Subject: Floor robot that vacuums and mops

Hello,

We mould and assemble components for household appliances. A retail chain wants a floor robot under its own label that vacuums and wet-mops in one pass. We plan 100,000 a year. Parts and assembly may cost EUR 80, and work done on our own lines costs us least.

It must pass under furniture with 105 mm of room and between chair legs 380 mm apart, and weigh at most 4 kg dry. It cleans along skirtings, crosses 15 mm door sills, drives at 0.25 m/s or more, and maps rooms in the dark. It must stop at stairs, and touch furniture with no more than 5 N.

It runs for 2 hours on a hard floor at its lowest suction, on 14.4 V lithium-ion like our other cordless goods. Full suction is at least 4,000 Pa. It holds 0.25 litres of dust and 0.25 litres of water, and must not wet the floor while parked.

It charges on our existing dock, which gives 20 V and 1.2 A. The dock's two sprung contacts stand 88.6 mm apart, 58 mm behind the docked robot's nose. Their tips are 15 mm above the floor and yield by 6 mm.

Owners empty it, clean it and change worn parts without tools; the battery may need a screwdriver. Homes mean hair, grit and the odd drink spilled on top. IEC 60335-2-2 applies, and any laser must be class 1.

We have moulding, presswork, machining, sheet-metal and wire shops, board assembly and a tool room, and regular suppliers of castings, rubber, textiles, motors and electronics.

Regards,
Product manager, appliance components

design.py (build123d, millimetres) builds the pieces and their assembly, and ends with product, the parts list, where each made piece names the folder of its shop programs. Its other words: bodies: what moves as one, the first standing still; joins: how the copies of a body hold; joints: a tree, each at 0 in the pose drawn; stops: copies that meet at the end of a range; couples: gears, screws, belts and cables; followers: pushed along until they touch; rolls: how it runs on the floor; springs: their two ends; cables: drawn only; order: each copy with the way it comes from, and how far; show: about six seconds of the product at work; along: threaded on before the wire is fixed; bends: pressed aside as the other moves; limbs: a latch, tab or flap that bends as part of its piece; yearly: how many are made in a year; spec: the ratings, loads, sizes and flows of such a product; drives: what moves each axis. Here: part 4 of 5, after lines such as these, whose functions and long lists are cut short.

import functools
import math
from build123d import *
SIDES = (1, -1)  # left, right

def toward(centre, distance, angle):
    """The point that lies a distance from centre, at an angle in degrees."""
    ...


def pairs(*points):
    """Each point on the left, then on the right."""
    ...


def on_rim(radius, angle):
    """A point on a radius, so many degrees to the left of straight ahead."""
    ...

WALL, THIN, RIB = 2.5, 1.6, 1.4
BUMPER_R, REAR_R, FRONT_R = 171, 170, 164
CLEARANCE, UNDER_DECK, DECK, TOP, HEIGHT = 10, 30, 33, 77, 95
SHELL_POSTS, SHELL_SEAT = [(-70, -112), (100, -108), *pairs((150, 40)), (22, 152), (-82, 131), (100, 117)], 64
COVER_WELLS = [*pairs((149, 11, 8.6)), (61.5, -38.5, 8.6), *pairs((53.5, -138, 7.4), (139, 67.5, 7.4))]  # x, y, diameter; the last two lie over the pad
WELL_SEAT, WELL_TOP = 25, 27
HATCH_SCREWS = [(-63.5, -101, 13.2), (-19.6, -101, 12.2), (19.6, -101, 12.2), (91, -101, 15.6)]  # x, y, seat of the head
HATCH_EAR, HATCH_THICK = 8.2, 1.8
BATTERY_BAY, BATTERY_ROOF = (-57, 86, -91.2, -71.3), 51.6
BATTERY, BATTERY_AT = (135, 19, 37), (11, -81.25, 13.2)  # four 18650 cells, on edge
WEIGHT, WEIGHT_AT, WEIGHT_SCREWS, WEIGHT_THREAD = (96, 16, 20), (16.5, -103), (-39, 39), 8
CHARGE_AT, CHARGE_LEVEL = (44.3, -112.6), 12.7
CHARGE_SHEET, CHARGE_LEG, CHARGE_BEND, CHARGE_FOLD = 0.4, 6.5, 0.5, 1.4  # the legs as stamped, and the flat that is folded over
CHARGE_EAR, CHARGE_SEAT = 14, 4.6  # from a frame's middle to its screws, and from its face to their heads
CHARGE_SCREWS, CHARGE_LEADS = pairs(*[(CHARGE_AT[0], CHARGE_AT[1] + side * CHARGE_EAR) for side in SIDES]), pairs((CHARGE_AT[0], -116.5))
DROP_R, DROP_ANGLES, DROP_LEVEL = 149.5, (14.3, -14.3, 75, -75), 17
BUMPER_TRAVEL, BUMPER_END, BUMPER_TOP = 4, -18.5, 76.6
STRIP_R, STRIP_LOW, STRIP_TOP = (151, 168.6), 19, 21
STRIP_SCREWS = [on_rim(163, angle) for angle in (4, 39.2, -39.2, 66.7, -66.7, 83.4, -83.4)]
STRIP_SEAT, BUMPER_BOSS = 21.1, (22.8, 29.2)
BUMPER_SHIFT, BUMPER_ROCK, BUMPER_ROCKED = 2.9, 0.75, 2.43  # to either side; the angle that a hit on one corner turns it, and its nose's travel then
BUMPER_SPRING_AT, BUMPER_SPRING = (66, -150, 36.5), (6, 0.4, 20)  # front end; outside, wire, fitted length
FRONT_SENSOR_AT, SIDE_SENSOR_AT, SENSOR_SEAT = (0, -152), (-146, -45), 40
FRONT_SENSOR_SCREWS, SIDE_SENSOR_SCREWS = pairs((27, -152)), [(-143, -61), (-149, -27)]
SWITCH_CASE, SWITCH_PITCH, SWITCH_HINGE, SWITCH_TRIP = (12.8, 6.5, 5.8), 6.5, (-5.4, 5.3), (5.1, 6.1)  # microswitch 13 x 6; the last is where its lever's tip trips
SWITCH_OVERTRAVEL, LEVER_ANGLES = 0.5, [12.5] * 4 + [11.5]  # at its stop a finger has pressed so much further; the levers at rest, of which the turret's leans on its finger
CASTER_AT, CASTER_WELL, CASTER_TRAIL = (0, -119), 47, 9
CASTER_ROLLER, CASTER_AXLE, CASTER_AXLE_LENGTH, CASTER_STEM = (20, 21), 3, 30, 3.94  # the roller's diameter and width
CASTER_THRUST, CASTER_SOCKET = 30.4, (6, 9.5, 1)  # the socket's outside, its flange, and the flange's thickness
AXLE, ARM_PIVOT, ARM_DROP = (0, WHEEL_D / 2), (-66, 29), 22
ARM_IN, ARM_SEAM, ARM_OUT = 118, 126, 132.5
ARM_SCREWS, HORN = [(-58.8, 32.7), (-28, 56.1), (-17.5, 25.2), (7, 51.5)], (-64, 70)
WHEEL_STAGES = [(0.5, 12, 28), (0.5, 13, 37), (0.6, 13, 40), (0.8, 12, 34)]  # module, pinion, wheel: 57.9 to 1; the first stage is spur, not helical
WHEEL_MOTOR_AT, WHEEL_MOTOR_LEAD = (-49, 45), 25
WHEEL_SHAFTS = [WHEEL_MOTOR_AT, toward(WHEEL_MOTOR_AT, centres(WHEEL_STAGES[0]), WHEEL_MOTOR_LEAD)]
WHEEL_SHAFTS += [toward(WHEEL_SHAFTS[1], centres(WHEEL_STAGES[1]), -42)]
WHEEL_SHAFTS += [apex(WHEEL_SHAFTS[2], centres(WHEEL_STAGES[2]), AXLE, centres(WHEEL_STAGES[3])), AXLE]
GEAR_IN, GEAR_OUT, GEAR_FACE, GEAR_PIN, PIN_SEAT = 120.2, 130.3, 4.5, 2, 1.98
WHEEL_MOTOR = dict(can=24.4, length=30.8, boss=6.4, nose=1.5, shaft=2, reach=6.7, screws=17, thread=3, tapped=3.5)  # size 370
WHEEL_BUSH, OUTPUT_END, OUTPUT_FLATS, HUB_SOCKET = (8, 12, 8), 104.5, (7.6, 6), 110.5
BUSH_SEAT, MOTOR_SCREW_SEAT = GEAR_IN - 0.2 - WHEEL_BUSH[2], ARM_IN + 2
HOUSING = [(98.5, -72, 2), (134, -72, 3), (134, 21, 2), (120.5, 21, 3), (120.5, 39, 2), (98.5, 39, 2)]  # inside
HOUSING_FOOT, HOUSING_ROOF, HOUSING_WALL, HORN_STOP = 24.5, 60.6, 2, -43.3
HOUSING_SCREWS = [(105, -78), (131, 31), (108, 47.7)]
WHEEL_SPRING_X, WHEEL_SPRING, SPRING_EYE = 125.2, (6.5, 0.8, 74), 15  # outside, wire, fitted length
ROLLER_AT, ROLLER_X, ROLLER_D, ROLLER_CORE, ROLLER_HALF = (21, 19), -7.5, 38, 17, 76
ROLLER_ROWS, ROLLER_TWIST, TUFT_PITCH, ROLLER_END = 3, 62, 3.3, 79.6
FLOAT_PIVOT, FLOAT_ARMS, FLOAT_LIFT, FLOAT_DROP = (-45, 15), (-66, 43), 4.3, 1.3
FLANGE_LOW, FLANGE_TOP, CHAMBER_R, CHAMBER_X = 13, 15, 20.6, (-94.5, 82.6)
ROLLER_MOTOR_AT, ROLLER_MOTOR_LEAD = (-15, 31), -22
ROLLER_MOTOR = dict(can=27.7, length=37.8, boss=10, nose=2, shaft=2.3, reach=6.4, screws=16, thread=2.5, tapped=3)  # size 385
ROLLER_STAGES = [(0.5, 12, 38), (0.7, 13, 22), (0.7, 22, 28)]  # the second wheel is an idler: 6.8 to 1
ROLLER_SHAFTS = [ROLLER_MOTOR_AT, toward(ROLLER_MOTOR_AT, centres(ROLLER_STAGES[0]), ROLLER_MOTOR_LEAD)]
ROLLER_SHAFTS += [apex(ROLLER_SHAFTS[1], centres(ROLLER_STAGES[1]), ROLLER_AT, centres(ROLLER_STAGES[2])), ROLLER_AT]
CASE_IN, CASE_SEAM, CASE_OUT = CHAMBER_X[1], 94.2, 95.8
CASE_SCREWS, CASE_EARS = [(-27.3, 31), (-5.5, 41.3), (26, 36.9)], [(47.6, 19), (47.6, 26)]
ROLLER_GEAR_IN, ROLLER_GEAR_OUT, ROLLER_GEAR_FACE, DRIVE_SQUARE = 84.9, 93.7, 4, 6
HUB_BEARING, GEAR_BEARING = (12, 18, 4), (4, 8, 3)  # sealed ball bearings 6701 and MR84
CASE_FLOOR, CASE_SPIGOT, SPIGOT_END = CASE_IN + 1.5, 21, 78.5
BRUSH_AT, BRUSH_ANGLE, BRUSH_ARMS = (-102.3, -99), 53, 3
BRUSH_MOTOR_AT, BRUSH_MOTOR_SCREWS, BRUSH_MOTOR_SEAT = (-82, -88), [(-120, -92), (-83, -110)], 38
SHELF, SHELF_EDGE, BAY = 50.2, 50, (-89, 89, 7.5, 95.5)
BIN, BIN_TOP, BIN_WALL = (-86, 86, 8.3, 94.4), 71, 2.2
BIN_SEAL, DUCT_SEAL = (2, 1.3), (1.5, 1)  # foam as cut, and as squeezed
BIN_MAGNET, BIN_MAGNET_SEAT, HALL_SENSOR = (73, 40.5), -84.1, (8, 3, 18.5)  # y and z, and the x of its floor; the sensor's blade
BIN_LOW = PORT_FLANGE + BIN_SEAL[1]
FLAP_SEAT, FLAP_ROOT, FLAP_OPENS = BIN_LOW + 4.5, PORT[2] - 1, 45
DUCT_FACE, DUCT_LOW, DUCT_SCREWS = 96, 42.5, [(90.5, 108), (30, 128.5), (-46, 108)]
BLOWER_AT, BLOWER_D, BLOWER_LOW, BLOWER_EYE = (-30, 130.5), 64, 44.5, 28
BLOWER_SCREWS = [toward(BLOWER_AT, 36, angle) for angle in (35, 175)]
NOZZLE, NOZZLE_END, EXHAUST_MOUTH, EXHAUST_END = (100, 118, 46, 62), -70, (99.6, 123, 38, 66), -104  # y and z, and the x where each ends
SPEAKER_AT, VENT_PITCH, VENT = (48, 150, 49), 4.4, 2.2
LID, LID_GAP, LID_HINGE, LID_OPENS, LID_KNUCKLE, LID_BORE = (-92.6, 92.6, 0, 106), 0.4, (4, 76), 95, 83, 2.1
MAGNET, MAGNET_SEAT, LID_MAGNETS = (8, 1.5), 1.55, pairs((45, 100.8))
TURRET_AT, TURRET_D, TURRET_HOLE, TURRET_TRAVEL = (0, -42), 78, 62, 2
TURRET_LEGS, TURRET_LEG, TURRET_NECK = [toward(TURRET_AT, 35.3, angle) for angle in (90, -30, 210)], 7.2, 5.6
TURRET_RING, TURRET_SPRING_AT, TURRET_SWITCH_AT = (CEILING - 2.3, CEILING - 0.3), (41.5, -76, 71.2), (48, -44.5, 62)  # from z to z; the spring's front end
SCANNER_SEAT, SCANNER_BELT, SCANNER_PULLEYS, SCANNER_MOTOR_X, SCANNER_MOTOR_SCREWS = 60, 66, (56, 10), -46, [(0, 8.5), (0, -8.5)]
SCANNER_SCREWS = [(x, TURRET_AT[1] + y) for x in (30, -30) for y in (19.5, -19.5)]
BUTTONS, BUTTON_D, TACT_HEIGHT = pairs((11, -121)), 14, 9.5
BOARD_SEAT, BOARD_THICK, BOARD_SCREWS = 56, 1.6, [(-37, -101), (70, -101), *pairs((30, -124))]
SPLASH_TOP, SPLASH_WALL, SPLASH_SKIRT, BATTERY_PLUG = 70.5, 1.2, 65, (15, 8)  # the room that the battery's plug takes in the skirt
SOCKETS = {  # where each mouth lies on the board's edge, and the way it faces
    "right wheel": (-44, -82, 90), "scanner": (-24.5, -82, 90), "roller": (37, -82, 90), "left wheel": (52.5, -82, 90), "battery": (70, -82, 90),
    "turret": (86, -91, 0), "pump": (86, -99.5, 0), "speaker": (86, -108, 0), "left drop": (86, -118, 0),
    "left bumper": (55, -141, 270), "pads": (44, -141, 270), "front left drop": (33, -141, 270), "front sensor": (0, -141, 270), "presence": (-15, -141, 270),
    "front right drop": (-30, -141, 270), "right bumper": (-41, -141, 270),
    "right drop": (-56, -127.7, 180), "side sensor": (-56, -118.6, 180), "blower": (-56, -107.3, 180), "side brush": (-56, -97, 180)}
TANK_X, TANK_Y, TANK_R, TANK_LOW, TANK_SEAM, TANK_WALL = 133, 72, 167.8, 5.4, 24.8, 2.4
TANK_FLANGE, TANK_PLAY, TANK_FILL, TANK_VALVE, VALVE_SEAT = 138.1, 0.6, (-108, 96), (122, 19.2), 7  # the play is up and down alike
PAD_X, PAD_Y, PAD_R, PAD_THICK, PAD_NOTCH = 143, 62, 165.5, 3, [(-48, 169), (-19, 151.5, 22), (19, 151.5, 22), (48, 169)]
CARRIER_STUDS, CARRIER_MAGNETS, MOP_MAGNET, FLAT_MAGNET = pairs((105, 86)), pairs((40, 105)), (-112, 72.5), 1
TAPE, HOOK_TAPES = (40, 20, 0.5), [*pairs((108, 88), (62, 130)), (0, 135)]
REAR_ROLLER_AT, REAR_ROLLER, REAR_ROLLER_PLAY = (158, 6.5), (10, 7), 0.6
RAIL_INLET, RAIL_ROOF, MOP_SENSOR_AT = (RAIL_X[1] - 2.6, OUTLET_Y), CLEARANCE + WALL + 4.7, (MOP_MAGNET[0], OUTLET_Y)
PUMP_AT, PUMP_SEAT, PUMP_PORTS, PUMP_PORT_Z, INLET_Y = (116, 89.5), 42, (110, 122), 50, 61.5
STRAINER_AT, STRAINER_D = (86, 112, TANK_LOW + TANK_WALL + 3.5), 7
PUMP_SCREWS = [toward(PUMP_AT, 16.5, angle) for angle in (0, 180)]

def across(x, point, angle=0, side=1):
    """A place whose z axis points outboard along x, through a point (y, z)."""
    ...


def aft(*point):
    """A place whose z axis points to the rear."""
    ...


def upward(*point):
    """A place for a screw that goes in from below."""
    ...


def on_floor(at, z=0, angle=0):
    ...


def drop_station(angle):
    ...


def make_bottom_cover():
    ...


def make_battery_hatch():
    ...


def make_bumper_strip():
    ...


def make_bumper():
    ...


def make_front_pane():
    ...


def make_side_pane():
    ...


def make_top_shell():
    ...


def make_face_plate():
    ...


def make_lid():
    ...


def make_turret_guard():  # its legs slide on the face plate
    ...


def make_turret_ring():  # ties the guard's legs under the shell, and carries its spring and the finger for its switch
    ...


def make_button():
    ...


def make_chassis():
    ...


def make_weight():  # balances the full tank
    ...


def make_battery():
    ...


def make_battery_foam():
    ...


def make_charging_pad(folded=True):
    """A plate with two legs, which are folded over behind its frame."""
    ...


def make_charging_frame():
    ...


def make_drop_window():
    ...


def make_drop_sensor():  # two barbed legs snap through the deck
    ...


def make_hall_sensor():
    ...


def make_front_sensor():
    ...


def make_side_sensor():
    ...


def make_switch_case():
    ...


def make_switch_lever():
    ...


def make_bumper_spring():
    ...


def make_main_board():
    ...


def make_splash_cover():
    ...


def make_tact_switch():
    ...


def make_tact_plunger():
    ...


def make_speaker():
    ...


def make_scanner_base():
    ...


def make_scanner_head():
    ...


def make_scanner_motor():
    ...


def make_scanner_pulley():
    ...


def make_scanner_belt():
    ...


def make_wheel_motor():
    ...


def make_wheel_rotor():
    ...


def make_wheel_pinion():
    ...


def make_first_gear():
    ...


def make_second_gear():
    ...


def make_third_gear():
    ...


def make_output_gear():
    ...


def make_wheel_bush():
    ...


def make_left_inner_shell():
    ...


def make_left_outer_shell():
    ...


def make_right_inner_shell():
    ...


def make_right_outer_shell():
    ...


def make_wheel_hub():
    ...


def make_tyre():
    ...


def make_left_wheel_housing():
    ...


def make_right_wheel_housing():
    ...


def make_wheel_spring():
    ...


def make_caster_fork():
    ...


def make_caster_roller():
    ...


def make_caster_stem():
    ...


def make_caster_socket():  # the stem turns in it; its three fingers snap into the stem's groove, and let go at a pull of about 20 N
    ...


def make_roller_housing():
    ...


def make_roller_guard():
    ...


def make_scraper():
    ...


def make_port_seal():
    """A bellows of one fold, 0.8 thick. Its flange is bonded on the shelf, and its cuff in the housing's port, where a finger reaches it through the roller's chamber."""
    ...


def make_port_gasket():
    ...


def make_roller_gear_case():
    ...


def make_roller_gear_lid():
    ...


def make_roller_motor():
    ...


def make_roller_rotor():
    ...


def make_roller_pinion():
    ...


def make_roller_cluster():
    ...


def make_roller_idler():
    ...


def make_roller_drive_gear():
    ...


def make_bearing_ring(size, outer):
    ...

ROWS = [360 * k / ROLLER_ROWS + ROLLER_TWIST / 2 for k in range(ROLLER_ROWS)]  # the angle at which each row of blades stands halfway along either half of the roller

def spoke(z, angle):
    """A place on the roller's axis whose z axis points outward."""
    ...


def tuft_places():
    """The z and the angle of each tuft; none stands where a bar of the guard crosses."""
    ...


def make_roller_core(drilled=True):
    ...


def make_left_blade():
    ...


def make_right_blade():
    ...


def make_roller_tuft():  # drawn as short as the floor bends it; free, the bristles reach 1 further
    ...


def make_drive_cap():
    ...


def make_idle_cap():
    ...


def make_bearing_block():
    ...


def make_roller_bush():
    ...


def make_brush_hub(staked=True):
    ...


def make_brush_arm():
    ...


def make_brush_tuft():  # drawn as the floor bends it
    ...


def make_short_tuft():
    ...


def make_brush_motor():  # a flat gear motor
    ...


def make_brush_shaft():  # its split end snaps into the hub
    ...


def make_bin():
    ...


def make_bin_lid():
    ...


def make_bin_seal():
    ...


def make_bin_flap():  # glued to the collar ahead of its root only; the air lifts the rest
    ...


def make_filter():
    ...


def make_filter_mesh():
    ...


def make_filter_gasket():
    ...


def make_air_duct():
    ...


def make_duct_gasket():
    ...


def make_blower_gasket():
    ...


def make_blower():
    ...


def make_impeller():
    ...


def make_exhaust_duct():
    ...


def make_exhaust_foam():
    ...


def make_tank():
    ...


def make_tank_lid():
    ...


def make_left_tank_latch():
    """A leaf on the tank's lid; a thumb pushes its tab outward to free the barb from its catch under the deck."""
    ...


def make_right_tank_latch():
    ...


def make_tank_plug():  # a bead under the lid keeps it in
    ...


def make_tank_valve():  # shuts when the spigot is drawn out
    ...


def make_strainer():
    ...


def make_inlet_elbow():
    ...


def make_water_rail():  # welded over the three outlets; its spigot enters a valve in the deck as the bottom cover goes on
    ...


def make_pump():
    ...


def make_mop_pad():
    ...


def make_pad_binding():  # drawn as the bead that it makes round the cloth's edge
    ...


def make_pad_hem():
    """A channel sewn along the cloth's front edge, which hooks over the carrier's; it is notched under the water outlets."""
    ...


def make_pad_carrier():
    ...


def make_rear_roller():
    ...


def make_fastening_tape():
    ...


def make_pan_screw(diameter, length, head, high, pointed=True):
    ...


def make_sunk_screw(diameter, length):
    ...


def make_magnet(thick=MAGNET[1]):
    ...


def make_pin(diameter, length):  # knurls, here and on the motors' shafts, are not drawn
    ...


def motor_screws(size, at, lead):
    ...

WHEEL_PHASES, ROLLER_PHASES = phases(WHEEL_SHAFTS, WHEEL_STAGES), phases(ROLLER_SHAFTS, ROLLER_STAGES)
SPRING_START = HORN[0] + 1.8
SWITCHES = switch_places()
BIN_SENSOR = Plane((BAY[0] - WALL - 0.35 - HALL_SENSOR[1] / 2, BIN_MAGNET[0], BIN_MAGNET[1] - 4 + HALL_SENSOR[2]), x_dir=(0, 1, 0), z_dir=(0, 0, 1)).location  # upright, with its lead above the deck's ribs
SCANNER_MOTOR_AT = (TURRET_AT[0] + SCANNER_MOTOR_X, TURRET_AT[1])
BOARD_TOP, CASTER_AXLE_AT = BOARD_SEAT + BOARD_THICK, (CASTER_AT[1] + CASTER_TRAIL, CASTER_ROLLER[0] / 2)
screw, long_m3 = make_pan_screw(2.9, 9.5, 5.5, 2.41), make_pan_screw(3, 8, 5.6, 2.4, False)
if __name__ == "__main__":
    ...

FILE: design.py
    small_screw, slim_screw, sunk_screw = make_pan_screw(2.2, 6.5, 4.2, 1.83), make_pan_screw(2.2, 9.5, 4.2, 1.83), make_sunk_screw(2.2, 8)
    m3, m2_5, m2 = make_pan_screw(3, 5, 5.6, 2.4, False), make_pan_screw(2.5, 4, 5, 2.1, False), make_pan_screw(2, 5, 4, 1.6, False)
    pin_2x12, pin_2x14, pin_3x40 = make_pin(2, 12), make_pin(2, 14), make_pin(3, 40)
    wheel_motor, wheel_rotor, wheel_pinion, wheel_bush = make_wheel_motor(), make_wheel_rotor(), make_wheel_pinion(), make_wheel_bush()
    first_gear, second_gear, third_gear, output_gear = make_first_gear(), make_second_gear(), make_third_gear(), make_output_gear()
    wheel_hub, tyre, wheel_spring, bumper_spring = make_wheel_hub(), make_tyre(), make_wheel_spring(), make_bumper_spring()
    switch_case, switch_lever, tact_switch, tact_plunger, button = make_switch_case(), make_switch_lever(), make_tact_switch(), make_tact_plunger(), make_button()
    charging_pad, charging_frame, drop_window, drop_sensor = make_charging_pad(), make_charging_frame(), make_drop_window(), make_drop_sensor()
    left_blade, right_blade, roller_tuft, brush_arm, brush_tuft = make_left_blade(), make_right_blade(), make_roller_tuft(), make_brush_arm(), make_brush_tuft()
    battery_foam, magnet, flat_magnet, tape, hall_sensor, valve = make_battery_foam(), make_magnet(), make_magnet(FLAT_MAGNET), make_fastening_tape(), make_hall_sensor(), make_tank_valve()
    home, scanner = Location(), on_floor(TURRET_AT, SCANNER_SEAT)
    roller = lambda angle=0: across(ROLLER_X, ROLLER_AT, angle - 90)
    brush = lambda angle=0: on_floor(BRUSH_AT, 0, BRUSH_ANGLE + angle)
    arms = [360 * k / BRUSH_ARMS for k in range(BRUSH_ARMS)]

    assembly = Compound(children=[
        home * make_chassis(),  # Chassis-1
        home * make_bottom_cover(),  # Bottom cover-1
        home * make_top_shell(),  # Top shell-1
        home * make_face_plate(),  # Face plate-1
        home * make_battery_hatch(),  # Battery hatch-1
        home * make_lid(),  # Lid-1
        *[across(LID_KNUCKLE + 1.4, LID_HINGE, 0, side) * pin_2x12 for side in SIDES],  # Lid pin
        *[on_floor(at, z) * magnet for z in (TOP - MAGNET_SEAT, TOP + MAGNET_SEAT - MAGNET[1]) for at in LID_MAGNETS],  # Magnet
        home * make_turret_guard(),  # Turret guard-1
        home * make_turret_ring(),  # Turret ring-1
        *[on_floor(at) * button for at in BUTTONS],  # Button
        *[upward(*at, TURRET_RING[0]) * screw for at in TURRET_LEGS],  # Turret screw
        *[upward(*at, SHELL_SEAT - WALL) * screw for at in SHELL_POSTS],  # Shell screw
        *[upward(x, y, WELL_SEAT) * screw for x, y, _ in COVER_WELLS],  # Cover screw
        *[upward(*at) * small_screw for at in HATCH_SCREWS],  # Hatch screw
        home * make_bumper(),  # Bumper-1
        home * make_bumper_strip(),  # Bumper strip-1
        home * make_front_pane(),  # Front pane-1
        home * make_side_pane(),  # Side pane-1
        *[upward(*at, STRIP_SEAT) * small_screw for at in STRIP_SCREWS],  # Strip screw
        *[aft(*at) * bumper_spring for at in [*pairs(BUMPER_SPRING_AT), TURRET_SPRING_AT]],  # Bumper spring
        *[place * switch_case for place in SWITCHES],  # Microswitch
        *[place * on_floor(SWITCH_HINGE, SWITCH_CASE[2] / 2, angle) * switch_lever for place, angle in zip(SWITCHES, LEVER_ANGLES)],  # Microswitch lever
        *[place * hall_sensor for place in (on_floor(MOP_SENSOR_AT, DECK), BIN_SENSOR)],  # Hall sensor
        Location(BATTERY_AT) * make_battery(),  # Battery-1
        *[on_floor(BATTERY_AT, z) * battery_foam for z in (CLEARANCE + HATCH_THICK, BATTERY_ROOF - 2)],  # Battery foam
        on_floor(WEIGHT_AT, DECK) * make_weight(),  # Weight-1
        *[upward(WEIGHT_AT[0] + x, WEIGHT_AT[1], UNDER_DECK) * long_m3 for x in WEIGHT_SCREWS],  # Weight screw
        *[on_floor(at, CHARGE_LEVEL) * charging_frame for at in pairs(CHARGE_AT)],  # Charging frame
        *[on_floor(at, CHARGE_LEVEL - CHARGE_SHEET) * charging_pad for at in pairs(CHARGE_AT)],  # Charging pad
        *[upward(*at, CHARGE_LEVEL + CHARGE_SEAT) * small_screw for at in CHARGE_SCREWS],  # Contact screw
        *[Pos(0, 0, DROP_LEVEL) * drop_station(angle) * drop_window for angle in DROP_ANGLES],  # Drop window
        *[Pos(0, 0, DROP_LEVEL) * drop_station(angle) * drop_sensor for angle in DROP_ANGLES],  # Drop sensor
        on_floor(FRONT_SENSOR_AT, SENSOR_SEAT) * make_front_sensor(),  # Front sensor-1
        on_floor(SIDE_SENSOR_AT, SENSOR_SEAT, -90) * make_side_sensor(),  # Side sensor-1
        *[on_floor(at, SENSOR_SEAT + THIN) * small_screw for at in FRONT_SENSOR_SCREWS + SIDE_SENSOR_SCREWS],  # Sensor screw
        Pos(0, 0, BOARD_SEAT) * make_main_board(),  # Main board-1
        *[on_floor(at, BOARD_TOP) * tact_switch for at in BUTTONS],  # Push switch
        *[on_floor(at, BOARD_TOP) * tact_plunger for at in BUTTONS],  # Push switch stem
        home * make_splash_cover(),  # Splash cover-1
        *[on_floor(at, BOARD_TOP + SPLASH_WALL) * screw for at in BOARD_SCREWS],  # Board screw
        aft(*SPEAKER_AT) * make_speaker(),  # Speaker-1
        scanner * make_scanner_base(),  # Scanner base-1
        scanner * make_scanner_head(),  # Scanner head-1
        on_floor(SCANNER_MOTOR_AT, SCANNER_SEAT) * make_scanner_motor(),  # Scanner motor-1
        on_floor(SCANNER_MOTOR_AT, SCANNER_SEAT) * make_scanner_pulley(),  # Scanner pulley-1
        on_floor(TURRET_AT, SCANNER_BELT) * make_scanner_belt(),  # Scanner belt-1
        *[on_floor(SCANNER_MOTOR_AT, SCANNER_SEAT + 2.5) * Pos(*at) * m2 for at in SCANNER_MOTOR_SCREWS],  # Scanner motor screw
        *[on_floor(at, SCANNER_SEAT + 2.5) * screw for at in SCANNER_SCREWS],  # Scanner screw

        home * make_left_wheel_housing(),  # Left wheel housing-1
        home * make_right_wheel_housing(),  # Right wheel housing-1

        *[upward(side * x, y, HOUSING_FOOT) * screw for side in SIDES for x, y in HOUSING_SCREWS],  # Housing screw
        home * make_left_inner_shell(),  # Left inner shell-1
        home * make_right_inner_shell(),  # Right inner shell-1
        home * make_left_outer_shell(),  # Left outer shell-1
        home * make_right_outer_shell(),  # Right outer shell-1
        *[across(ARM_OUT - 2.6, at, 0, side) * slim_screw for side in SIDES for at in ARM_SCREWS],  # Arm screw
        *[across(HOUSING[0][0] - 2.2, ARM_PIVOT, 0, side) * pin_3x40 for side in SIDES],  # Pivot pin
        *[aft(side * WHEEL_SPRING_X, SPRING_START, HORN[1]) * wheel_spring for side in SIDES],  # Wheel spring
        *[across(ARM_IN, WHEEL_MOTOR_AT, WHEEL_MOTOR_LEAD + side * 90, side) * wheel_motor for side in SIDES],  # Wheel motor
        *[across(ARM_IN, WHEEL_MOTOR_AT, 0, side) * wheel_rotor for side in SIDES],  # Wheel rotor
        *[across(MOTOR_SCREW_SEAT, at, 0, side) * m3 for side in SIDES for at in motor_screws(WHEEL_MOTOR, WHEEL_MOTOR_AT, WHEEL_MOTOR_LEAD)],  # Wheel motor screw
        *[across(GEAR_IN - 0.1, WHEEL_SHAFTS[0], WHEEL_PHASES[0], side) * wheel_pinion for side in SIDES],  # Wheel pinion
        *[across(GEAR_IN, WHEEL_SHAFTS[1], WHEEL_PHASES[1], side) * first_gear for side in SIDES],  # First gear
        *[across(-GEAR_OUT, WHEEL_SHAFTS[2], WHEEL_PHASES[2], -side) * second_gear for side in SIDES],  # Second gear
        *[across(GEAR_IN, WHEEL_SHAFTS[3], WHEEL_PHASES[3], side) * third_gear for side in SIDES],  # Third gear
        *[across(0, AXLE, 0, side) * output_gear for side in SIDES],  # Output gear
        *[across(ARM_IN + 0.1, at, 0, side) * pin_2x14 for side in SIDES for at in WHEEL_SHAFTS[1:4]],  # Gear pin
        *[across(BUSH_SEAT, AXLE, 0, side) * wheel_bush for side in SIDES],  # Wheel bush
        *[across(0, AXLE, 0, side) * wheel_hub for side in SIDES],  # Wheel hub
        *[across(0, AXLE, 0, side) * tyre for side in SIDES],  # Tyre
        *[across(1.8 - OUTPUT_END, AXLE, 0, -side) * screw for side in SIDES],  # Hub screw
        on_floor(CASTER_AT) * make_caster_fork(),  # Caster fork-1
        on_floor(CASTER_AT) * make_caster_stem(),  # Caster stem-1
        on_floor(CASTER_AT) * make_caster_socket(),  # Caster socket-1
        across(0, CASTER_AXLE_AT) * make_caster_roller(),  # Caster roller-1
        across(-CASTER_AXLE_LENGTH / 2, CASTER_AXLE_AT) * make_pin(CASTER_AXLE, CASTER_AXLE_LENGTH),  # Caster axle-1

        home * make_roller_housing(),  # Roller housing-1
        home * make_roller_guard(),  # Roller guard-1
        home * make_scraper(),  # Scraper-1
        home * make_port_seal(),  # Port seal-1
        Pos(0, 0, BIN_LOW - BIN_SEAL[0]) * make_port_gasket(),  # Port gasket-1
        home * make_roller_gear_case(),  # Roller gear case-1
        home * make_roller_gear_lid(),  # Roller gear lid-1
        *[across(CASE_OUT, at) * sunk_screw for at in CASE_SCREWS],  # Gear lid screw
        *[across(CASE_FLOOR, at) * small_screw for at in CASE_EARS],  # Gear case screw
        across(CASE_IN, ROLLER_MOTOR_AT, ROLLER_MOTOR_LEAD + 90) * make_roller_motor(),  # Roller motor-1
        across(CASE_IN, ROLLER_MOTOR_AT) * make_roller_rotor(),  # Roller rotor-1
        *[across(CASE_FLOOR, at) * m2_5 for at in motor_screws(ROLLER_MOTOR, ROLLER_MOTOR_AT, ROLLER_MOTOR_LEAD)],  # Roller motor screw
        across(ROLLER_GEAR_IN - 0.1, ROLLER_SHAFTS[0], ROLLER_PHASES[0]) * make_roller_pinion(),  # Roller pinion-1
        across(ROLLER_GEAR_IN, ROLLER_SHAFTS[1], ROLLER_PHASES[1]) * make_roller_cluster(),  # Roller cluster-1
        across(0, ROLLER_SHAFTS[2], ROLLER_PHASES[2]) * make_roller_idler(),  # Roller idler-1
        across(0, ROLLER_AT) * make_roller_drive_gear(),  # Roller drive gear-1
        across(CASE_FLOOR - HUB_BEARING[2], ROLLER_AT) * make_bearing_ring(HUB_BEARING, True),  # Hub bearing outer ring-1
        across(CASE_FLOOR - HUB_BEARING[2], ROLLER_AT) * make_bearing_ring(HUB_BEARING, False),  # Hub bearing inner ring-1
        across(ROLLER_GEAR_OUT - GEAR_BEARING[2], ROLLER_AT) * make_bearing_ring(GEAR_BEARING, True),  # Gear bearing outer ring-1
        across(ROLLER_GEAR_OUT - GEAR_BEARING[2], ROLLER_AT) * make_bearing_ring(GEAR_BEARING, False),  # Gear bearing inner ring-1
        *[across(CASE_IN + 0.6, at) * pin_2x12 for at in ROLLER_SHAFTS[1:3]],  # Roller gear pin
        roller() * make_roller_core(),  # Roller core-1
        *[roller(angle) * left_blade for angle in ROWS],  # Left blade
        *[roller(angle) * right_blade for angle in ROWS],  # Right blade
        *[roller() * spoke(*place) * roller_tuft for place in tuft_places()],  # Roller tuft
        roller() * make_drive_cap(),  # Drive cap-1
        roller() * Rot(180, 0, 0) * make_idle_cap(),  # Idle cap-1
        across(CHAMBER_X[0] + 2.1, ROLLER_AT) * make_pin(3, 12),  # Roller pin-1
        home * make_bearing_block(),  # Bearing block-1
        across(ROLLER_X - ROLLER_END - 4.3, ROLLER_AT) * make_roller_bush(),  # Roller bush-1
        home * make_brush_motor(),  # Brush motor-1
        brush() * make_brush_shaft(),  # Brush shaft-1
        *[on_floor(at, BRUSH_MOTOR_SEAT + THIN) * small_screw for at in BRUSH_MOTOR_SCREWS],  # Brush motor screw
        brush() * make_brush_hub(),  # Brush hub-1
        *[brush(angle) * brush_arm for angle in arms],  # Brush arm
        *[brush(angle) * brush_tuft for angle in arms],  # Brush tuft
        brush(180 / BRUSH_ARMS) * make_short_tuft(),  # Short tuft-1

        home * make_bin(),  # Bin-1
        across(-BIN_MAGNET_SEAT, BIN_MAGNET, 0, -1) * magnet,  # Bin magnet-1
        home * make_bin_lid(),  # Bin lid-1
        Pos(0, 0, BIN_TOP + BIN_SEAL[1] - BIN_SEAL[0]) * make_bin_seal(),  # Bin seal-1
        Pos(0, 0, FLAP_SEAT) * make_bin_flap(),  # Bin flap-1
        home * make_filter(),  # Filter-1
        home * make_filter_mesh(),  # Filter mesh-1
        Plane.XZ.offset(-DUCT_FACE - 0.5).location * make_filter_gasket(),  # Filter gasket-1
        home * make_air_duct(),  # Air duct-1
        Pos(0, 0, DECK - DUCT_SEAL[1]) * make_duct_gasket(),  # Duct gasket-1
        *[upward(*at, UNDER_DECK) * screw for at in DUCT_SCREWS],  # Duct screw
        on_floor(BLOWER_AT, DUCT_LOW) * make_blower_gasket(),  # Blower gasket-1
        home * make_blower(),  # Blower-1
        on_floor(BLOWER_AT) * make_impeller(),  # Impeller-1
        *[on_floor(at, BLOWER_LOW + WALL) * screw for at in BLOWER_SCREWS],  # Blower screw
        home * make_exhaust_duct(),  # Exhaust duct-1
        Plane.YZ.offset(EXHAUST_END).location * make_exhaust_foam(),  # Exhaust foam-1
        home * make_tank(),  # Tank-1
        home * make_tank_lid(),  # Tank lid-1
        home * make_left_tank_latch(),  # Left tank latch-1
        home * make_right_tank_latch(),  # Right tank latch-1
        on_floor(TANK_FILL) * make_tank_plug(),  # Tank plug-1
        aft(TANK_VALVE[0], TANK_Y + 0.1, TANK_VALVE[1]) * valve,  # Tank valve-1
        on_floor(RAIL_INLET, DECK - TANK_WALL + 0.1) * valve,  # Rail valve-1
        *[on_floor(at, TANK_LOW + MAGNET_SEAT - MAGNET[1]) * magnet for at in CARRIER_MAGNETS],  # Tank magnet
        across(STRAINER_AT[0], STRAINER_AT[1:]) * make_strainer(),  # Strainer-1
        home * make_inlet_elbow(),  # Inlet elbow-1
        home * make_water_rail(),  # Water rail-1
        home * make_pump(),  # Pump-1
        *[on_floor(at, PUMP_SEAT + THIN) * small_screw for at in PUMP_SCREWS],  # Pump screw
        home * make_pad_carrier(),  # Pad carrier-1
        *[on_floor(at, TANK_LOW - FLAT_MAGNET - 0.05) * flat_magnet for at in [*CARRIER_MAGNETS, MOP_MAGNET]],  # Carrier magnet
        across(0, REAR_ROLLER_AT) * make_rear_roller(),  # Rear roller-1
        across(-7, REAR_ROLLER_AT) * pin_2x14,  # Rear axle-1
        *[on_floor(at, PAD_THICK + TAPE[2]) * tape for at in HOOK_TAPES],  # Hook tape
        *[on_floor(at, PAD_THICK) * tape for at in HOOK_TAPES],  # Loop tape
        home * make_mop_pad(),  # Mop pad-1
        home * make_pad_binding(),  # Pad binding-1
        home * make_pad_hem(),  # Pad hem-1
    ])


# The product

UP, DOWN, LEFT, RIGHT, FORE, AFT = [0, 0, 1], [0, 0, -1], [1, 0, 0], [-1, 0, 0], [0, -1, 0], [0, 1, 0]
WHITE, GREY, BLACK, NATURAL, SMOKE = "#f4f5f6 plastic", "#c9cdd0 plastic", "#18181a plastic", "#e9e5d8 plastic", "clear"
POLES = ("#b3261e rubber", "black rubber")
HANDS = [("left", "Left", 1, 1), ("right", "Right", 2, -1)]  # name, the name of its own pieces, the number of its copies, side


def copies(name, count, first=1):
    return [f"{name}-{k}" for k in range(first, first + count)]


def share(name, each, number):
    """The copies that belong to one of the two sides."""
    return copies(name, each, (number - 1) * each + 1)


def made(material, finish, *names, **more):
    return {name: {"folder": name.lower().replace(" ", "_"), "material": material, "finish": finish, **more} for name in names}


def bought(what, *names, **more):
    return {name: {"bought": what, **more} for name in names}


def tapped(diameter, pitch, places, depth):
    return [{"male": False, "d": diameter, "pitch": pitch, "from": [*at, 0], "to": [*at, -depth]} for at in places]


def put(names, way=None, travel=30, **more):
    return {"put": [names] if isinstance(names, str) else names, **({"from": way, "travel": travel} if way else {}), **more}


def group(name, *steps):
    return {"group": name, "steps": list(steps)}


def hinge(name, on, at, axis, **more):
    return {"name": name, "type": "hinge", "on": on, "moves": name, "at": list(at), "axis": axis, **more}


def slide(name, at, axis, travel, **more):
    return {"name": name, "type": "slide", "on": "body", "moves": name, "at": list(at), "axis": axis, "range": [0, travel], **more}


def outward(angle):
    """The way that points from the roller's axis, at one of its angles."""
    return [0, *[round(c, 4) for c in toward((0, 0), 1, angle - 90)]]


def train(joints, gears, stages):
    """The couples of a gear train, listed from its output to its motor."""
    return [{"follows": joints[k], "drive": joints[k + 1], "ratio": -wheel / pinion, "between": [gears[k], gears[k + 1]]} for k, (_, pinion, wheel) in enumerate(stages)][::-1]


def cable(diameter, points, finish="black rubber"):
    """Points are (x, y, z), then a direction and a body where these matter."""
    through = []
    for k, point in enumerate(points):
        before, after = Vector(points[max(k - 1, 0)][:3]), Vector(points[min(k + 1, len(points) - 1)][:3])
        way = next((p for p in point[3:] if isinstance(p, list)), [round(c, 3) for c in (after - before).normalized()])
        through.append([next((p for p in point[3:] if isinstance(p, str)), "body"), [round(c, 2) for c in point[:3]], way])
    return {"d": diameter, "finish": finish, "through": through}


def lead(socket, diameter, *points, aside=0, finish="black rubber"):
    """A cable from its plug in a socket of the main board."""
    x, y, facing = SOCKETS[socket]
    return cable(diameter, [(*toward(toward((x, y), -2, facing), aside, facing + 90), BOARD_TOP + 2.6, [round(c) for c in toward((0, 0), 1, facing)] + [0]), *points], finish)


def twin(socket, diameter, route, ends, aside=0, pitch=2):
    """A red and a black lead that run side by side from a socket, each to its own terminal."""
    shift = [c * 0.5 * diameter for c in (*toward((0, 0), 1, SOCKETS[socket][2] + 90), 1)]
    beside = lambda side: [(*[c + side * step for c, step in zip(point, shift)], *point[3:]) for point in route]
    return [lead(socket, diameter, *beside(side), end, aside=aside + side * pitch / 2, finish=colour) for side, end, colour in zip(SIDES, ends, POLES)]


def on_switch(place, x, y, z):
    return [round(c, 2) for c in (place * Pos(x, y, z)).position]


def switch_ends(place):
    """The common and the normally open terminal of a microswitch."""
    return [(*on_switch(Pos(0, 0, 0.6) * place, x, -4, SWITCH_CASE[2] / 2), DOWN) for x in (0, -5.08)]


WHEEL_GEARS, WHEEL_TRAIN = ["Wheel pinion", "First gear", "Second gear", "Third gear", "Output gear"], ["rotor", "first gear", "second gear", "third gear", "wheel"]
ROLLER_GEARS, ROLLER_TRAIN = ["Roller pinion-1", "Roller cluster-1", "Roller idler-1", "Roller drive gear-1"], ["roller rotor", "roller cluster", "roller idler", "roller"]
SWITCH_NAMES = [f"{hand} {what} switch" for what in ("bumper", "wheel") for hand, *_ in HANDS] + ["turret switch"]
TUFTS = copies("Roller tuft", len(tuft_places()))
BLADES, WHEEL_PLUG = copies("Left blade", ROLLER_ROWS) + copies("Right blade", ROLLER_ROWS), toward(WHEEL_MOTOR_AT, 8, WHEEL_MOTOR_LEAD)
BATTERY_LOOP = [(70, -71, 62), (74, -62, 64), (83, -61, 65), (86, -68, 64), (82.5, -74.5, 58.5), (81, -75.7, 52, DOWN)]  # slack, so that the pack can be drawn and unplugged
ROLLER_LOOP = [(38, -70, 58), (38.5, -50, 54), (40, -30, 50), (52, -20, 53), (68, -18, 55), (70, -8, 57), (54, -7, 57), (42, -9, 53)]  # slack, so that the module can be plugged in before it is laid in
ROLLER_PLUG = (CASE_IN - ROLLER_MOTOR["length"] - 5, *toward(ROLLER_MOTOR_AT, 13, ROLLER_MOTOR_LEAD + 90))
PLUG_X, DROPS = ARM_IN - WHEEL_MOTOR["length"] - 6.5, [on_rim(DROP_R, angle) for angle in DROP_ANGLES]

PIECES = {
    **made("PC-ABS V0", GREY, "Chassis"),
    **made("PC-ABS", GREY, "Bottom cover", "Battery hatch", "Water rail", "Roller core", "Inlet elbow", "Left tank latch", "Right tank latch"),
    **made("PA6", GREY, "Charging frame"),
    **made("PC-ABS", WHITE, "Top shell", "Turret guard", "Turret ring", "Button", "Bumper", "Bumper strip"),
    **made("PC", WHITE, "Face plate", "Lid"),
    **made("PC", "#1c1216 plastic", "Front pane", "Side pane"),
    **made("PC", "clear", "Drop window", "Bin", "Bin lid"),
    **made("PC", SMOKE, "Tank", "Tank lid"),
    **made("PP V0", "#dfe3e4 plastic", "Splash cover"),
    **made("ABS", "#0d8fa6 plastic", "Pad carrier"),
    **made("PC-ABS", BLACK, "Left wheel housing", "Right wheel housing", "Roller housing", "Roller guard", "Air duct"),
    **made("PC-ABS", BLACK, "Left inner shell", "Right inner shell", "Left outer shell", "Right outer shell", "Roller gear case", "Roller gear lid", "Wheel hub"),
    **made("acetal (POM)", NATURAL, "Wheel pinion", "Second gear", "Output gear", "Roller pinion", "Roller idler"),
    **made("acetal (POM)", WHITE, "Rear roller"),
    **made("PA6", NATURAL, "First gear", "Third gear", "Roller cluster", "Roller drive gear"),
    **made("acetal (POM)", BLACK, "Caster fork", "Bearing block"),
    **made("acetal (POM)", BLACK, "Brush hub", set=True),
    **made("acetal (POM)", BLACK, "Caster socket", flexible=True),
    **made("PA6", BLACK, "Caster roller"),
    **made("ABS", "#c8483a plastic", "Drive cap", "Idle cap"),
    **made("TPU", "black rubber", "Tyre", "Brush arm"),
    **made("rubber NBR", "#4a3fc4 plastic", "Left blade", "Right blade"),
    **made("TPE", "black rubber", "Exhaust duct"),
    **made("silicone", "#55585c plastic", "Tank plug"),
    **made("rubber EPDM", "black rubber", "Port seal", "Bin flap", "Scraper"),
    **made("foam", "#2a2a2c plastic", "Battery foam", "Bin seal", "Port gasket", "Filter gasket", "Duct gasket", "Blower gasket", "Exhaust foam"),
    **made("fabric", "#d9dadb plastic", "Mop pad"),
    **made("brass C260", "nickel", "Charging pad", set=True),
    **made("mild steel S235", "zinc steel", "Weight"),
    **made("cold-heading steel C10C", "zinc steel", "Caster stem"),
    **made("spring steel", "steel", "Wheel spring", "Bumper spring"),
    **made("FR4", "green", "Main board"),
    **bought("TAPPING 2.9x9.5", "Shell screw", "Board screw", "Scanner screw", "Housing screw", "Hub screw", "Duct screw", "Blower screw", "Turret screw"),
    **bought("ISO7045 M3x8", "Weight screw"),
    **bought("TAPPING 2.9x9.5", "Cover screw", finish="blackened steel"), **bought("TAPPING 2.2x6.5", "Hatch screw", finish="blackened steel"),
    **bought("TAPPING 2.2x6.5", "Strip screw", "Sensor screw", "Gear case screw", "Brush motor screw", "Pump screw", "Contact screw"),
    **bought("TAPPING 2.2x9.5", "Arm screw"),
    **bought("WOOD 2.2x8", "Gear lid screw"),
    **bought("ISO7045 M3x5", "Wheel motor screw"), **bought("ISO7045 M2.5x4", "Roller motor screw"), **bought("ISO7045 M2x5", "Scanner motor screw"),  # like the weight's, with a patch of thread lock
    **bought("ISO2338 2x12", "Lid pin", "Roller gear pin"), **bought("ISO2338 2x14", "Gear pin"), **bought("ISO2338 3x40", "Pivot pin"), **bought("ISO2338 3x30", "Caster axle"),
    **bought("MAGNET 8x1.5", "Magnet", "Bin magnet", "Tank magnet"), **bought("MAGNET 8x1", "Carrier magnet"),
    **bought("stainless pin 2 x 14, knurled at one end", "Rear axle", material="stainless steel", finish="steel", grams=0.3),
    **bought("sealed ball bearing 6701-2RS, 12 x 18 x 4", "Hub bearing outer ring", material="steel", finish="steel", grams=2.1),
    **bought("sealed ball bearing 6701-2RS, 12 x 18 x 4", "Hub bearing inner ring", material="steel", finish="steel", grams=1),
    **bought("shielded ball bearing MR84ZZ, 4 x 8 x 3", "Gear bearing outer ring", material="steel", finish="steel", grams=0.4),
    **bought("shielded ball bearing MR84ZZ, 4 x 8 x 3", "Gear bearing inner ring", material="steel", finish="steel", grams=0.2),
    **bought("stainless pin 3 x 12, knurled at one end", "Roller pin", material="stainless steel", finish="steel", grams=0.7),
    **bought("sintered bronze bush 8 x 12 x 8", "Wheel bush", material="bronze", finish="bronze", grams=3.3),
    **bought("sintered bronze bush 3 x 6 x 4", "Roller bush", material="bronze", finish="bronze", grams=0.6),
    **bought("brushed DC motor 370, 12 V, 6000 rpm, 4.5 mN m, knurled shaft, with Hall encoder and suppressor", "Wheel motor", material="steel", finish="zinc steel", grams=54, threads=tapped(3, 0.5, pairs((WHEEL_MOTOR["screws"] / 2, 0)), WHEEL_MOTOR["tapped"])),
    **bought("brushed DC motor 370, 12 V, 6000 rpm, 4.5 mN m, knurled shaft, with Hall encoder and suppressor", "Wheel rotor", material="steel", finish="steel", grams=2.5),
    **bought("brushed DC motor 385, 14.4 V, 9000 rpm, 9 mN m, short knurled shaft, with suppressor and socket", "Roller motor", material="steel", finish="zinc steel", grams=73, threads=tapped(2.5, 0.45, pairs((ROLLER_MOTOR["screws"] / 2, 0)), ROLLER_MOTOR["tapped"])),
    **bought("brushed DC motor 385, 14.4 V, 9000 rpm, 9 mN m, short knurled shaft, with suppressor and socket", "Roller rotor", material="steel", finish="steel", grams=1.5),
    **bought("flat DC gear motor 12 V, 40 to 1, 150 rpm, square snap-on shaft", "Brush motor", material="plastic", finish=BLACK, grams=72),
    **bought("flat DC gear motor 12 V, 40 to 1, 150 rpm, square snap-on shaft", "Brush shaft", material="plastic", finish=NATURAL, grams=2),
    **bought("brushless DC motor with centrifugal blower and driver, 14.4 V 40 W, 5000 Pa", "Blower", material="plastic", finish=BLACK, grams=125),
    **bought("brushless DC motor with centrifugal blower and driver, 14.4 V 40 W, 5000 Pa", "Impeller", material="plastic", finish=BLACK, grams=35),
    **bought("360 degree laser distance scanner 5 V 2 W, class 1", "Scanner base", material="plastic", finish=BLACK, grams=65),
    **bought("360 degree laser distance scanner 5 V 2 W, class 1", "Scanner head", material="plastic", finish=BLACK, grams=82),
    **bought("brushed DC motor 300, 6 V, 5000 rpm, with pulley", "Scanner motor", material="steel", finish="zinc steel", grams=21, threads=tapped(2, 0.4, SCANNER_MOTOR_SCREWS, 3)),
    **bought("brushed DC motor 300, 6 V, 5000 rpm, with pulley", "Scanner pulley", material="plastic", finish=NATURAL, grams=1),
    **bought("round drive belt 1.5 mm, 195 long", "Scanner belt", material="rubber", finish="black rubber", grams=0.5, flexible=True),
    **bought("peristaltic pump 5 V 1 W, 30 ml/min", "Pump", material="plastic", finish=NATURAL, grams=38),  # bursts give 1 to 4 ml a minute, and make all three outlets flow alike
    **bought("lithium-ion battery pack 4S1P 18650, 14.4 V 3500 mAh, 8 A continuous, with protection circuit, thermistor and socket", "Battery", material="plastic", finish="#2f62b5 plastic", grams=220),
    **bought("lever microswitch 12.8 x 6.5 x 5.8, 3 A, solder pins", "Microswitch", material="plastic", finish=BLACK, grams=0.7),
    **bought("lever microswitch 12.8 x 6.5 x 5.8, 3 A, solder pins", "Microswitch lever", material="steel", finish="steel", grams=0.1),
    **bought("tactile switch 6 x 6 x 9.5, surface mount, 1.6 N", "Push switch", "Push switch stem", material="plastic", finish=BLACK, grams=0.2),
    **bought("loudspeaker 28 mm, 8 ohm, 0.5 W", "Speaker", material="steel", finish="zinc steel", grams=6),
    **bought("infrared drop sensor module 3.3 V, snap-in, with lead and plug", "Drop sensor", material="plastic", finish=BLACK, grams=2.5),
    **bought("Hall switch module 3.3 V, 2 mT, with lead", "Hall sensor", material="plastic", finish=BLACK, grams=0.8),
    **bought("infrared obstacle sensor and dock receiver module 3.3 V", "Front sensor", material="plastic", finish=BLACK, grams=9),
    **bought("infrared wall distance sensor module 3.3 V", "Side sensor", material="plastic", finish=BLACK, grams=5),
    **bought("pleated filter E11, 74 x 29 x 9", "Filter", material="paper", finish=WHITE, grams=9),
    **bought("nylon pre-filter mesh 74 x 29", "Filter mesh", material="plastic", finish=BLACK, grams=1.5),
    **bought("nylon bristle tuft 13 mm, with wire staple", "Roller tuft", material="nylon", finish=BLACK, grams=0.04, flexible=True),
    **bought("nylon bristle tuft 47 mm", "Brush tuft", material="nylon", finish=BLACK, grams=0.4, flexible=True),
    **bought("nylon bristle tuft 14 mm", "Short tuft", material="nylon", finish=BLACK, grams=0.05, flexible=True),
    **bought("self-closing silicone valve for a 3.5 mm spigot", "Tank valve", "Rail valve", material="silicone", finish=WHITE, grams=0.4),
    **bought("suction strainer for 2.5 x 4 hose", "Strainer", material="plastic", finish=WHITE, grams=1.5),
    **bought("hook and loop tape 20 mm", "Hook tape", "Loop tape", material="fabric", finish=WHITE, grams=0.3),
    **bought("polyester binding tape 12 mm", "Pad binding", material="fabric", finish=WHITE, grams=1.2),
    **bought("sew-on hook channel 5 x 3.8, polypropylene", "Pad hem", material="PP", finish=WHITE, grams=2.4, flexible=True),
}

BODIES = {
    "body": ["Chassis-1"],
    "bumper": ["Bumper-1", "Bumper strip-1", "Front pane-1", "Side pane-1", *copies("Strip screw", len(STRIP_SCREWS))],
    "lid": ["Lid-1", *copies("Lid pin", 2), *copies("Magnet", 2, 3)], "bin": ["Bin-1", "Bin lid-1", "Bin seal-1", "Bin flap-1", "Filter-1", "Filter mesh-1", "Bin magnet-1", "Port gasket-1"],
    "turret": ["Turret guard-1", "Turret ring-1", *copies("Turret screw", len(TURRET_LEGS))],
    "caster": ["Caster fork-1", "Caster stem-1", "Caster axle-1"], "caster roller": ["Caster roller-1"], "rear roller": ["Rear roller-1"],
    "float": ["Roller housing-1", "Roller guard-1", "Scraper-1", "Port seal-1", "Hub bearing outer ring-1", "Gear bearing inner ring-1", "Roller gear case-1", "Roller gear lid-1", "Roller motor-1", "Bearing block-1", "Roller bush-1",
              *copies("Gear lid screw", 3), *copies("Gear case screw", 2), *copies("Roller motor screw", 2), *copies("Roller gear pin", 2)],
    "roller": ["Roller drive gear-1", "Hub bearing inner ring-1", "Gear bearing outer ring-1", "Roller core-1", "Drive cap-1", "Idle cap-1", "Roller pin-1", *BLADES, *TUFTS],
    "roller rotor": ["Roller rotor-1", "Roller pinion-1"], "roller cluster": ["Roller cluster-1"], "roller idler": ["Roller idler-1"],
    "side brush": ["Brush shaft-1", "Brush hub-1", "Short tuft-1", *copies("Brush arm", BRUSH_ARMS), *copies("Brush tuft", BRUSH_ARMS)],
    "scanner": ["Scanner head-1"], "scanner rotor": ["Scanner pulley-1"], "blower": ["Impeller-1"],
    **{name: [f"Microswitch lever-{k}"] for k, name in enumerate(SWITCH_NAMES, 1)},
}
JOINTS = [
    # the bumper floats: a hit on the nose slides it back and trips both switches; one on a corner or a flank rocks or shifts it too, and trips that side's alone
    {"name": "bumper", "type": "turn-slide", "on": "body", "moves": "bumper", "at": [0, -BUMPER_R, STRIP_TOP], "axis": AFT, "about": UP,
     "range": {"slide": [0, BUMPER_TRAVEL], "turn": [-BUMPER_ROCK, BUMPER_ROCK]}, "after": {"bumper.slide": BUMPER_ROCKED}},
    slide("turret", (*TURRET_AT, TOP), AFT, TURRET_TRAVEL),
    hinge("lid", "body", (0, *LID_HINGE), LEFT, range=[0, LID_OPENS], holds_by="hand"),  # two pairs of magnets keep it shut with about 13 N; open, it leans on its stop
    slide("bin", (0, SHELF_EDGE, SHELF), UP, 50, comes_out=True, holds_by="hand", after={"lid": LID_OPENS}),  # the shut lid holds it down
    hinge("caster", "body", (*CASTER_AT, CASTER_THRUST), UP), hinge("caster roller", "caster", (0, *CASTER_AXLE_AT), LEFT), hinge("rear roller", "body", (0, *REAR_ROLLER_AT), LEFT),
    hinge("float", "body", (ROLLER_X, *FLOAT_PIVOT), LEFT, range=[-FLOAT_DROP, FLOAT_LIFT], holds_by="load", lifted=True),  # it rides on the floor, on its bristles and scraper
    *[hinge(name, "float", (CASE_IN, *at), LEFT) for name, at in zip(ROLLER_TRAIN, ROLLER_SHAFTS)],
    hinge("side brush", "body", (*BRUSH_AT, DECK), UP), hinge("blower", "body", (*BLOWER_AT, BLOWER_LOW + 20), UP),
    hinge("scanner", "body", (*TURRET_AT, SCANNER_BELT), UP), hinge("scanner rotor", "body", (*SCANNER_MOTOR_AT, SCANNER_SEAT), UP),
    *[hinge(name, "body", on_switch(place, *SWITCH_HINGE, SWITCH_CASE[2] / 2), DOWN if place.z_axis.direction.Z > 0 else UP, range=[0, angle]) for name, place, angle in zip(SWITCH_NAMES, SWITCHES, LEVER_ANGLES)],
]

JOINS = [
    ["Face plate-1", "Top shell-1", "glue"], ["Front pane-1", "Bumper-1", "glue"], ["Side pane-1", "Bumper-1", "glue"], ["Battery foam-1", "Battery hatch-1", "glue"], ["Battery foam-2", "Chassis-1", "glue"], ["Speaker-1", "Chassis-1", "glue"],
    ["Caster stem-1", "Caster fork-1", "press"], ["Caster axle-1", "Caster fork-1", "snap"], ["Caster socket-1", "Bottom cover-1", "press"], ["Rear axle-1", "Pad carrier-1", "press"],
    ["Roller guard-1", "Roller housing-1", "snap"], ["Scraper-1", "Roller guard-1", "glue"], ["Port seal-1", "Chassis-1", "glue"], ["Port seal-1", "Roller housing-1", "glue"], ["Port gasket-1", "Bin-1", "glue"], ["Roller pinion-1", "Roller rotor-1", "press"], ["Roller bush-1", "Bearing block-1", "press"],
    ["Drive cap-1", "Roller core-1", "glue"], ["Idle cap-1", "Roller core-1", "glue"], ["Roller pin-1", "Idle cap-1", "press"],
    *[[name, "Roller core-1", "snap"] for name in BLADES], *[[name, "Roller core-1", "press"] for name in TUFTS],  # each tuft is driven in round a wire staple
    ["Hub bearing outer ring-1", "Roller gear case-1", "press"], ["Hub bearing inner ring-1", "Roller drive gear-1", "press"], ["Gear bearing outer ring-1", "Roller drive gear-1", "press"],
    *[[name, "Roller gear case-1", "press"] for name in copies("Roller gear pin", 2)],
    ["Brush hub-1", "Brush shaft-1", "snap"], *[["Brush hub-1", name, "stake"] for name in copies("Brush arm", BRUSH_ARMS)],
    ["Short tuft-1", "Brush hub-1", "press"],  # driven in with a wire anchor
    *[[arm, tuft, "overmould"] for tuft, arm in zip(copies("Brush tuft", BRUSH_ARMS), copies("Brush arm", BRUSH_ARMS))],
    ["Bin lid-1", "Bin-1", "snap"], ["Bin seal-1", "Bin lid-1", "glue"], ["Bin flap-1", "Bin-1", "glue"], ["Filter-1", "Bin-1", "snap"], ["Filter mesh-1", "Filter-1", "glue"],
    ["Filter gasket-1", "Air duct-1", "glue"], ["Duct gasket-1", "Chassis-1", "glue"], ["Blower gasket-1", "Air duct-1", "glue"], ["Exhaust duct-1", "Blower-1", "press"], ["Exhaust foam-1", "Exhaust duct-1", "press"],
    ["Tank lid-1", "Tank-1", "weld"], ["Tank plug-1", "Tank lid-1", "press"], ["Tank valve-1", "Tank-1", "press"], ["Rail valve-1", "Chassis-1", "press"],
    *[[f"Carrier magnet-{k}", f"Tank magnet-{k}", "magnet"] for k in (1, 2)], *[[name, "Tank-1", "glue"] for name in copies("Tank magnet", 2)], *[[name, "Pad carrier-1", "glue"] for name in copies("Carrier magnet", 3)],
    ["Bin magnet-1", "Bin-1", "glue"], *[[name, "Chassis-1", "glue"] for name in copies("Hall sensor", 2)], ["Pad binding-1", "Mop pad-1", "sew"], ["Pad hem-1", "Mop pad-1", "sew"],
    *[[name, "Chassis-1", "snap"] for name in copies("Drop sensor", 4)], *[[name, "Bottom cover-1", "glue"] for name in copies("Drop window", 4)],
    ["Inlet elbow-1", "Chassis-1", "glue"], ["Water rail-1", "Bottom cover-1", "weld"],
    *[[name, "Pad carrier-1", "glue"] for name in copies("Hook tape", len(HOOK_TAPES))], *[[name, "Mop pad-1", "sew"] for name in copies("Loop tape", len(HOOK_TAPES))],
    *[[f"Microswitch-{k}", "Chassis-1", "glue"] for k in (1, 2, 5)], *[[name, holder, "glue"] for name, holder in zip(copies("Magnet", 4), ["Top shell-1"] * 2 + ["Lid-1"] * 2)],
]
STOPS = [{"joint": "float", "at": -FLOAT_DROP, "between": ["Roller housing-1", "Bottom cover-1"]}, {"joint": "float", "at": FLOAT_LIFT, "between": ["Roller housing-1", "Chassis-1"]},
         {"joint": "bumper.slide", "at": 0, "between": ["Bumper strip-1", "Bottom cover-1"]}, {"joint": "bumper.slide", "at": BUMPER_TRAVEL, "between": ["Bumper-1", "Chassis-1"]},
         *[{"joint": "turret", "at": at, "between": ["Turret guard-1", "Top shell-1"]} for at in (0, TURRET_TRAVEL)],
         {"joint": "lid", "at": 0, "between": ["Lid-1", "Top shell-1"]}, {"joint": "lid", "at": LID_OPENS, "between": ["Lid-1", "Face plate-1"]}]
COUPLES = [*train(ROLLER_TRAIN, ROLLER_GEARS, ROLLER_STAGES), {"follows": "scanner rotor", "drive": "scanner", "between": ["Scanner pulley-1", "Scanner head-1"], "belt": "Scanner belt-1"}]
FOLLOWERS, WHEEL_STEPS = [{"joint": "turret switch", "between": ["Microswitch lever-5", "Turret ring-1"], "toward": -1}], []
SPRINGS = [{"copy": "Bumper spring-3", "from": ["turret", list(TURRET_SPRING_AT)], "to": ["body", list(Vector(TURRET_SPRING_AT) + (0, BUMPER_SPRING[2], 0))]}]

for hand, own, k, side in HANDS:
    arm, inner, outer, housing = f"{hand} arm", f"{own} inner shell-1", f"{own} outer shell-1", f"{own} wheel housing-1"
    joints, gears, outboard, inboard = [f"{hand} {name}" for name in WHEEL_TRAIN], [f"{name}-{k}" for name in WHEEL_GEARS], [side, 0, 0], [-side, 0, 0]
    BODIES[arm] = [inner, outer, f"Wheel motor-{k}", f"Wheel bush-{k}", *share("Arm screw", len(ARM_SCREWS), k), *share("Wheel motor screw", 2, k), *share("Gear pin", 3, k)]
    BODIES.update({joint: [name] for joint, name in zip(joints, gears)})
    BODIES[joints[0]] += [f"Wheel rotor-{k}"]
    BODIES[joints[-1]] += [f"Wheel hub-{k}", f"Tyre-{k}", f"Hub screw-{k}"]
    BODIES[f"{hand} button"] = [f"Button-{k}", f"Push switch stem-{k}"]
    JOINTS += [hinge(arm, "body", (side * ARM_IN, *ARM_PIVOT), RIGHT, range=[0, ARM_DROP], lifted=True), *[hinge(name, arm, (side * ARM_IN, *at), LEFT) for name, at in zip(joints, WHEEL_SHAFTS)],
               slide(f"{hand} button", (*BUTTONS[k - 1], TOP), DOWN, 0.25)]
    JOINS += [[gears[0], f"Wheel rotor-{k}", "press"], [f"Wheel bush-{k}", inner, "press"], *[[name, inner, "press"] for name in share("Gear pin", 3, k)],
              [f"Tyre-{k}", f"Wheel hub-{k}", "overmould"], [f"Microswitch-{k + 2}", housing, "glue"], [f"Button-{k}", f"Push switch stem-{k}", "rests"],
              [f"Push switch-{k}", "Main board-1", "solder"], [f"Charging pad-{k}", f"Charging frame-{k}", "stake"], [f"{own} tank latch-1", "Tank lid-1", "glue"], [f"{own} tank latch-1", "Chassis-1", "snap"]]
    STOPS += [{"joint": arm, "at": angle, "between": [inner, housing]} for angle in (0, ARM_DROP)]
    COUPLES += train(joints, gears, WHEEL_STAGES)
    FOLLOWERS += [{"joint": f"{hand} bumper switch", "between": [f"Microswitch lever-{k}", "Bumper-1"], "toward": -1}, {"joint": f"{hand} wheel switch", "between": [f"Microswitch lever-{k + 2}", inner], "toward": -1}]
    x, y, z = BUMPER_SPRING_AT
    SPRINGS += [{"copy": f"Bumper spring-{k}", "from": ["bumper", [side * x, y, z]], "to": ["body", [side * x, y + BUMPER_SPRING[2], z]]},
                {"copy": f"Wheel spring-{k}", "from": [arm, [side * WHEEL_SPRING_X, SPRING_START, HORN[1]]], "to": ["body", [side * WHEEL_SPRING_X, SPRING_START + WHEEL_SPRING[2], HORN[1]]]}]
    WHEEL_STEPS += [
        group(f"{hand} wheel", put(f"Wheel hub-{k}"), put(f"Tyre-{k}", in_place="poured")),  # injected round the hub
        group(f"{hand} gearbox", put(inner), put(f"Wheel bush-{k}", outboard), put([f"Wheel motor-{k}", f"Wheel rotor-{k}"], inboard), put(share("Wheel motor screw", 2, k), outboard), put(share("Gear pin", 3, k), outboard),
              *[put(gears[n], outboard, 40) for n in (0, 1, 3, 2, 4)], put(outer, outboard), put(share("Arm screw", len(ARM_SCREWS), k), outboard), put(f"@{hand} wheel", inboard, 50), put(f"Hub screw-{k}", inboard)),
        group(f"{hand} module", put(housing), put(f"@{hand} gearbox", DOWN, 70), put(f"Pivot pin-{k}", outboard, 50), put(f"Wheel spring-{k}", UP), put([f"Microswitch-{k + 2}", f"Microswitch lever-{k + 2}"], UP)),
        put(f"@{hand} module", DOWN, 80), put(share("Housing screw", len(HOUSING_SCREWS), k), DOWN)]

ORDER = [
    put("Chassis-1"), *WHEEL_STEPS,
    put("Weight-1", UP), put(copies("Weight screw", 2), DOWN), put("Battery foam-2", DOWN, 50), put(["Inlet elbow-1", "Rail valve-1"], DOWN), put("Port seal-1", UP, 50), put("Duct gasket-1", UP, 50),
    # all that has a lead to the board is fitted to the chassis, and plugged in, before the top shell goes on; the bottom cover carries nothing wired or loose
    put(copies("Drop sensor", 4), DOWN), put(copies("Hall sensor", 2), UP, 50),
    *[group(f"contact {k}", put(f"Charging frame-{k}"), put(f"Charging pad-{k}", DOWN)) for k in (1, 2)], put("@contact 1", DOWN), put("@contact 2", DOWN), put(copies("Contact screw", len(CHARGE_SCREWS)), DOWN),
    put(["Brush motor-1", "Brush shaft-1"], UP, 50), put(copies("Brush motor screw", 2), UP),
    group("duct", put("Air duct-1"), put("Filter gasket-1", FORE), put("Blower gasket-1", UP)), put("@duct", UP, 60), put(copies("Duct screw", len(DUCT_SCREWS)), DOWN),
    group("blower", put(["Blower-1", "Impeller-1"]), put("Exhaust duct-1", RIGHT), put("Exhaust foam-1", RIGHT)), put("@blower", UP, 50), put(copies("Blower screw", 2), UP),
    put(["Pump-1", "Front sensor-1", "Side sensor-1"], UP, 50), put(copies("Pump screw", 2) + copies("Sensor screw", 4), UP), put("Speaker-1", FORE, 12),
    *[put([f"Microswitch-{k}", f"Microswitch lever-{k}"], UP) for k in (1, 2, 5)],
    group("scanner", put(["Scanner base-1", "Scanner head-1"]), put(["Scanner motor-1", "Scanner pulley-1"], DOWN), put(copies("Scanner motor screw", 2), UP), put("Scanner belt-1", in_place="wound")),
    put("@scanner", UP, 50), put(copies("Scanner screw", 4), UP),
    group("board", put("Main board-1"), *[put([f"Push switch-{k}", f"Push switch stem-{k}"], UP) for k in (1, 2)]), put("@board", UP), put("Splash cover-1", UP), put(copies("Board screw", 4), UP),
    group("lid", put("Lid-1"), put("Lid pin-1", LEFT), put("Lid pin-2", RIGHT), put(copies("Magnet", 2, 3), DOWN)),
    group("bin", put("Bin-1"), put("Bin magnet-1", RIGHT), put("Port gasket-1", DOWN), put("Bin flap-1", UP, 40), put("Filter-1", AFT), put("Filter mesh-1", FORE, 10), group("bin lid", put("Bin lid-1"), put("Bin seal-1", DOWN)), put("@bin lid", UP)), put("@bin", UP, 60),
    group("top", put("Top shell-1"), put(copies("Magnet", 2) + copies("Button", 2), UP), put("@lid", UP), put("Face plate-1", UP), put("Turret guard-1", UP),
          put("Bumper spring-3", DOWN), put("Turret ring-1", DOWN), put(copies("Turret screw", 3), DOWN)), put("@top", UP, 70), put(copies("Shell screw", len(SHELL_POSTS)), DOWN, 60),
    # from here on the robot lies on its back; the roller's lead, which hangs through the deck, is plugged into its motor before the module is laid in its saddles
    group("drive gear", put("Roller drive gear-1"), put(["Gear bearing outer ring-1", "Gear bearing inner ring-1"], LEFT)),
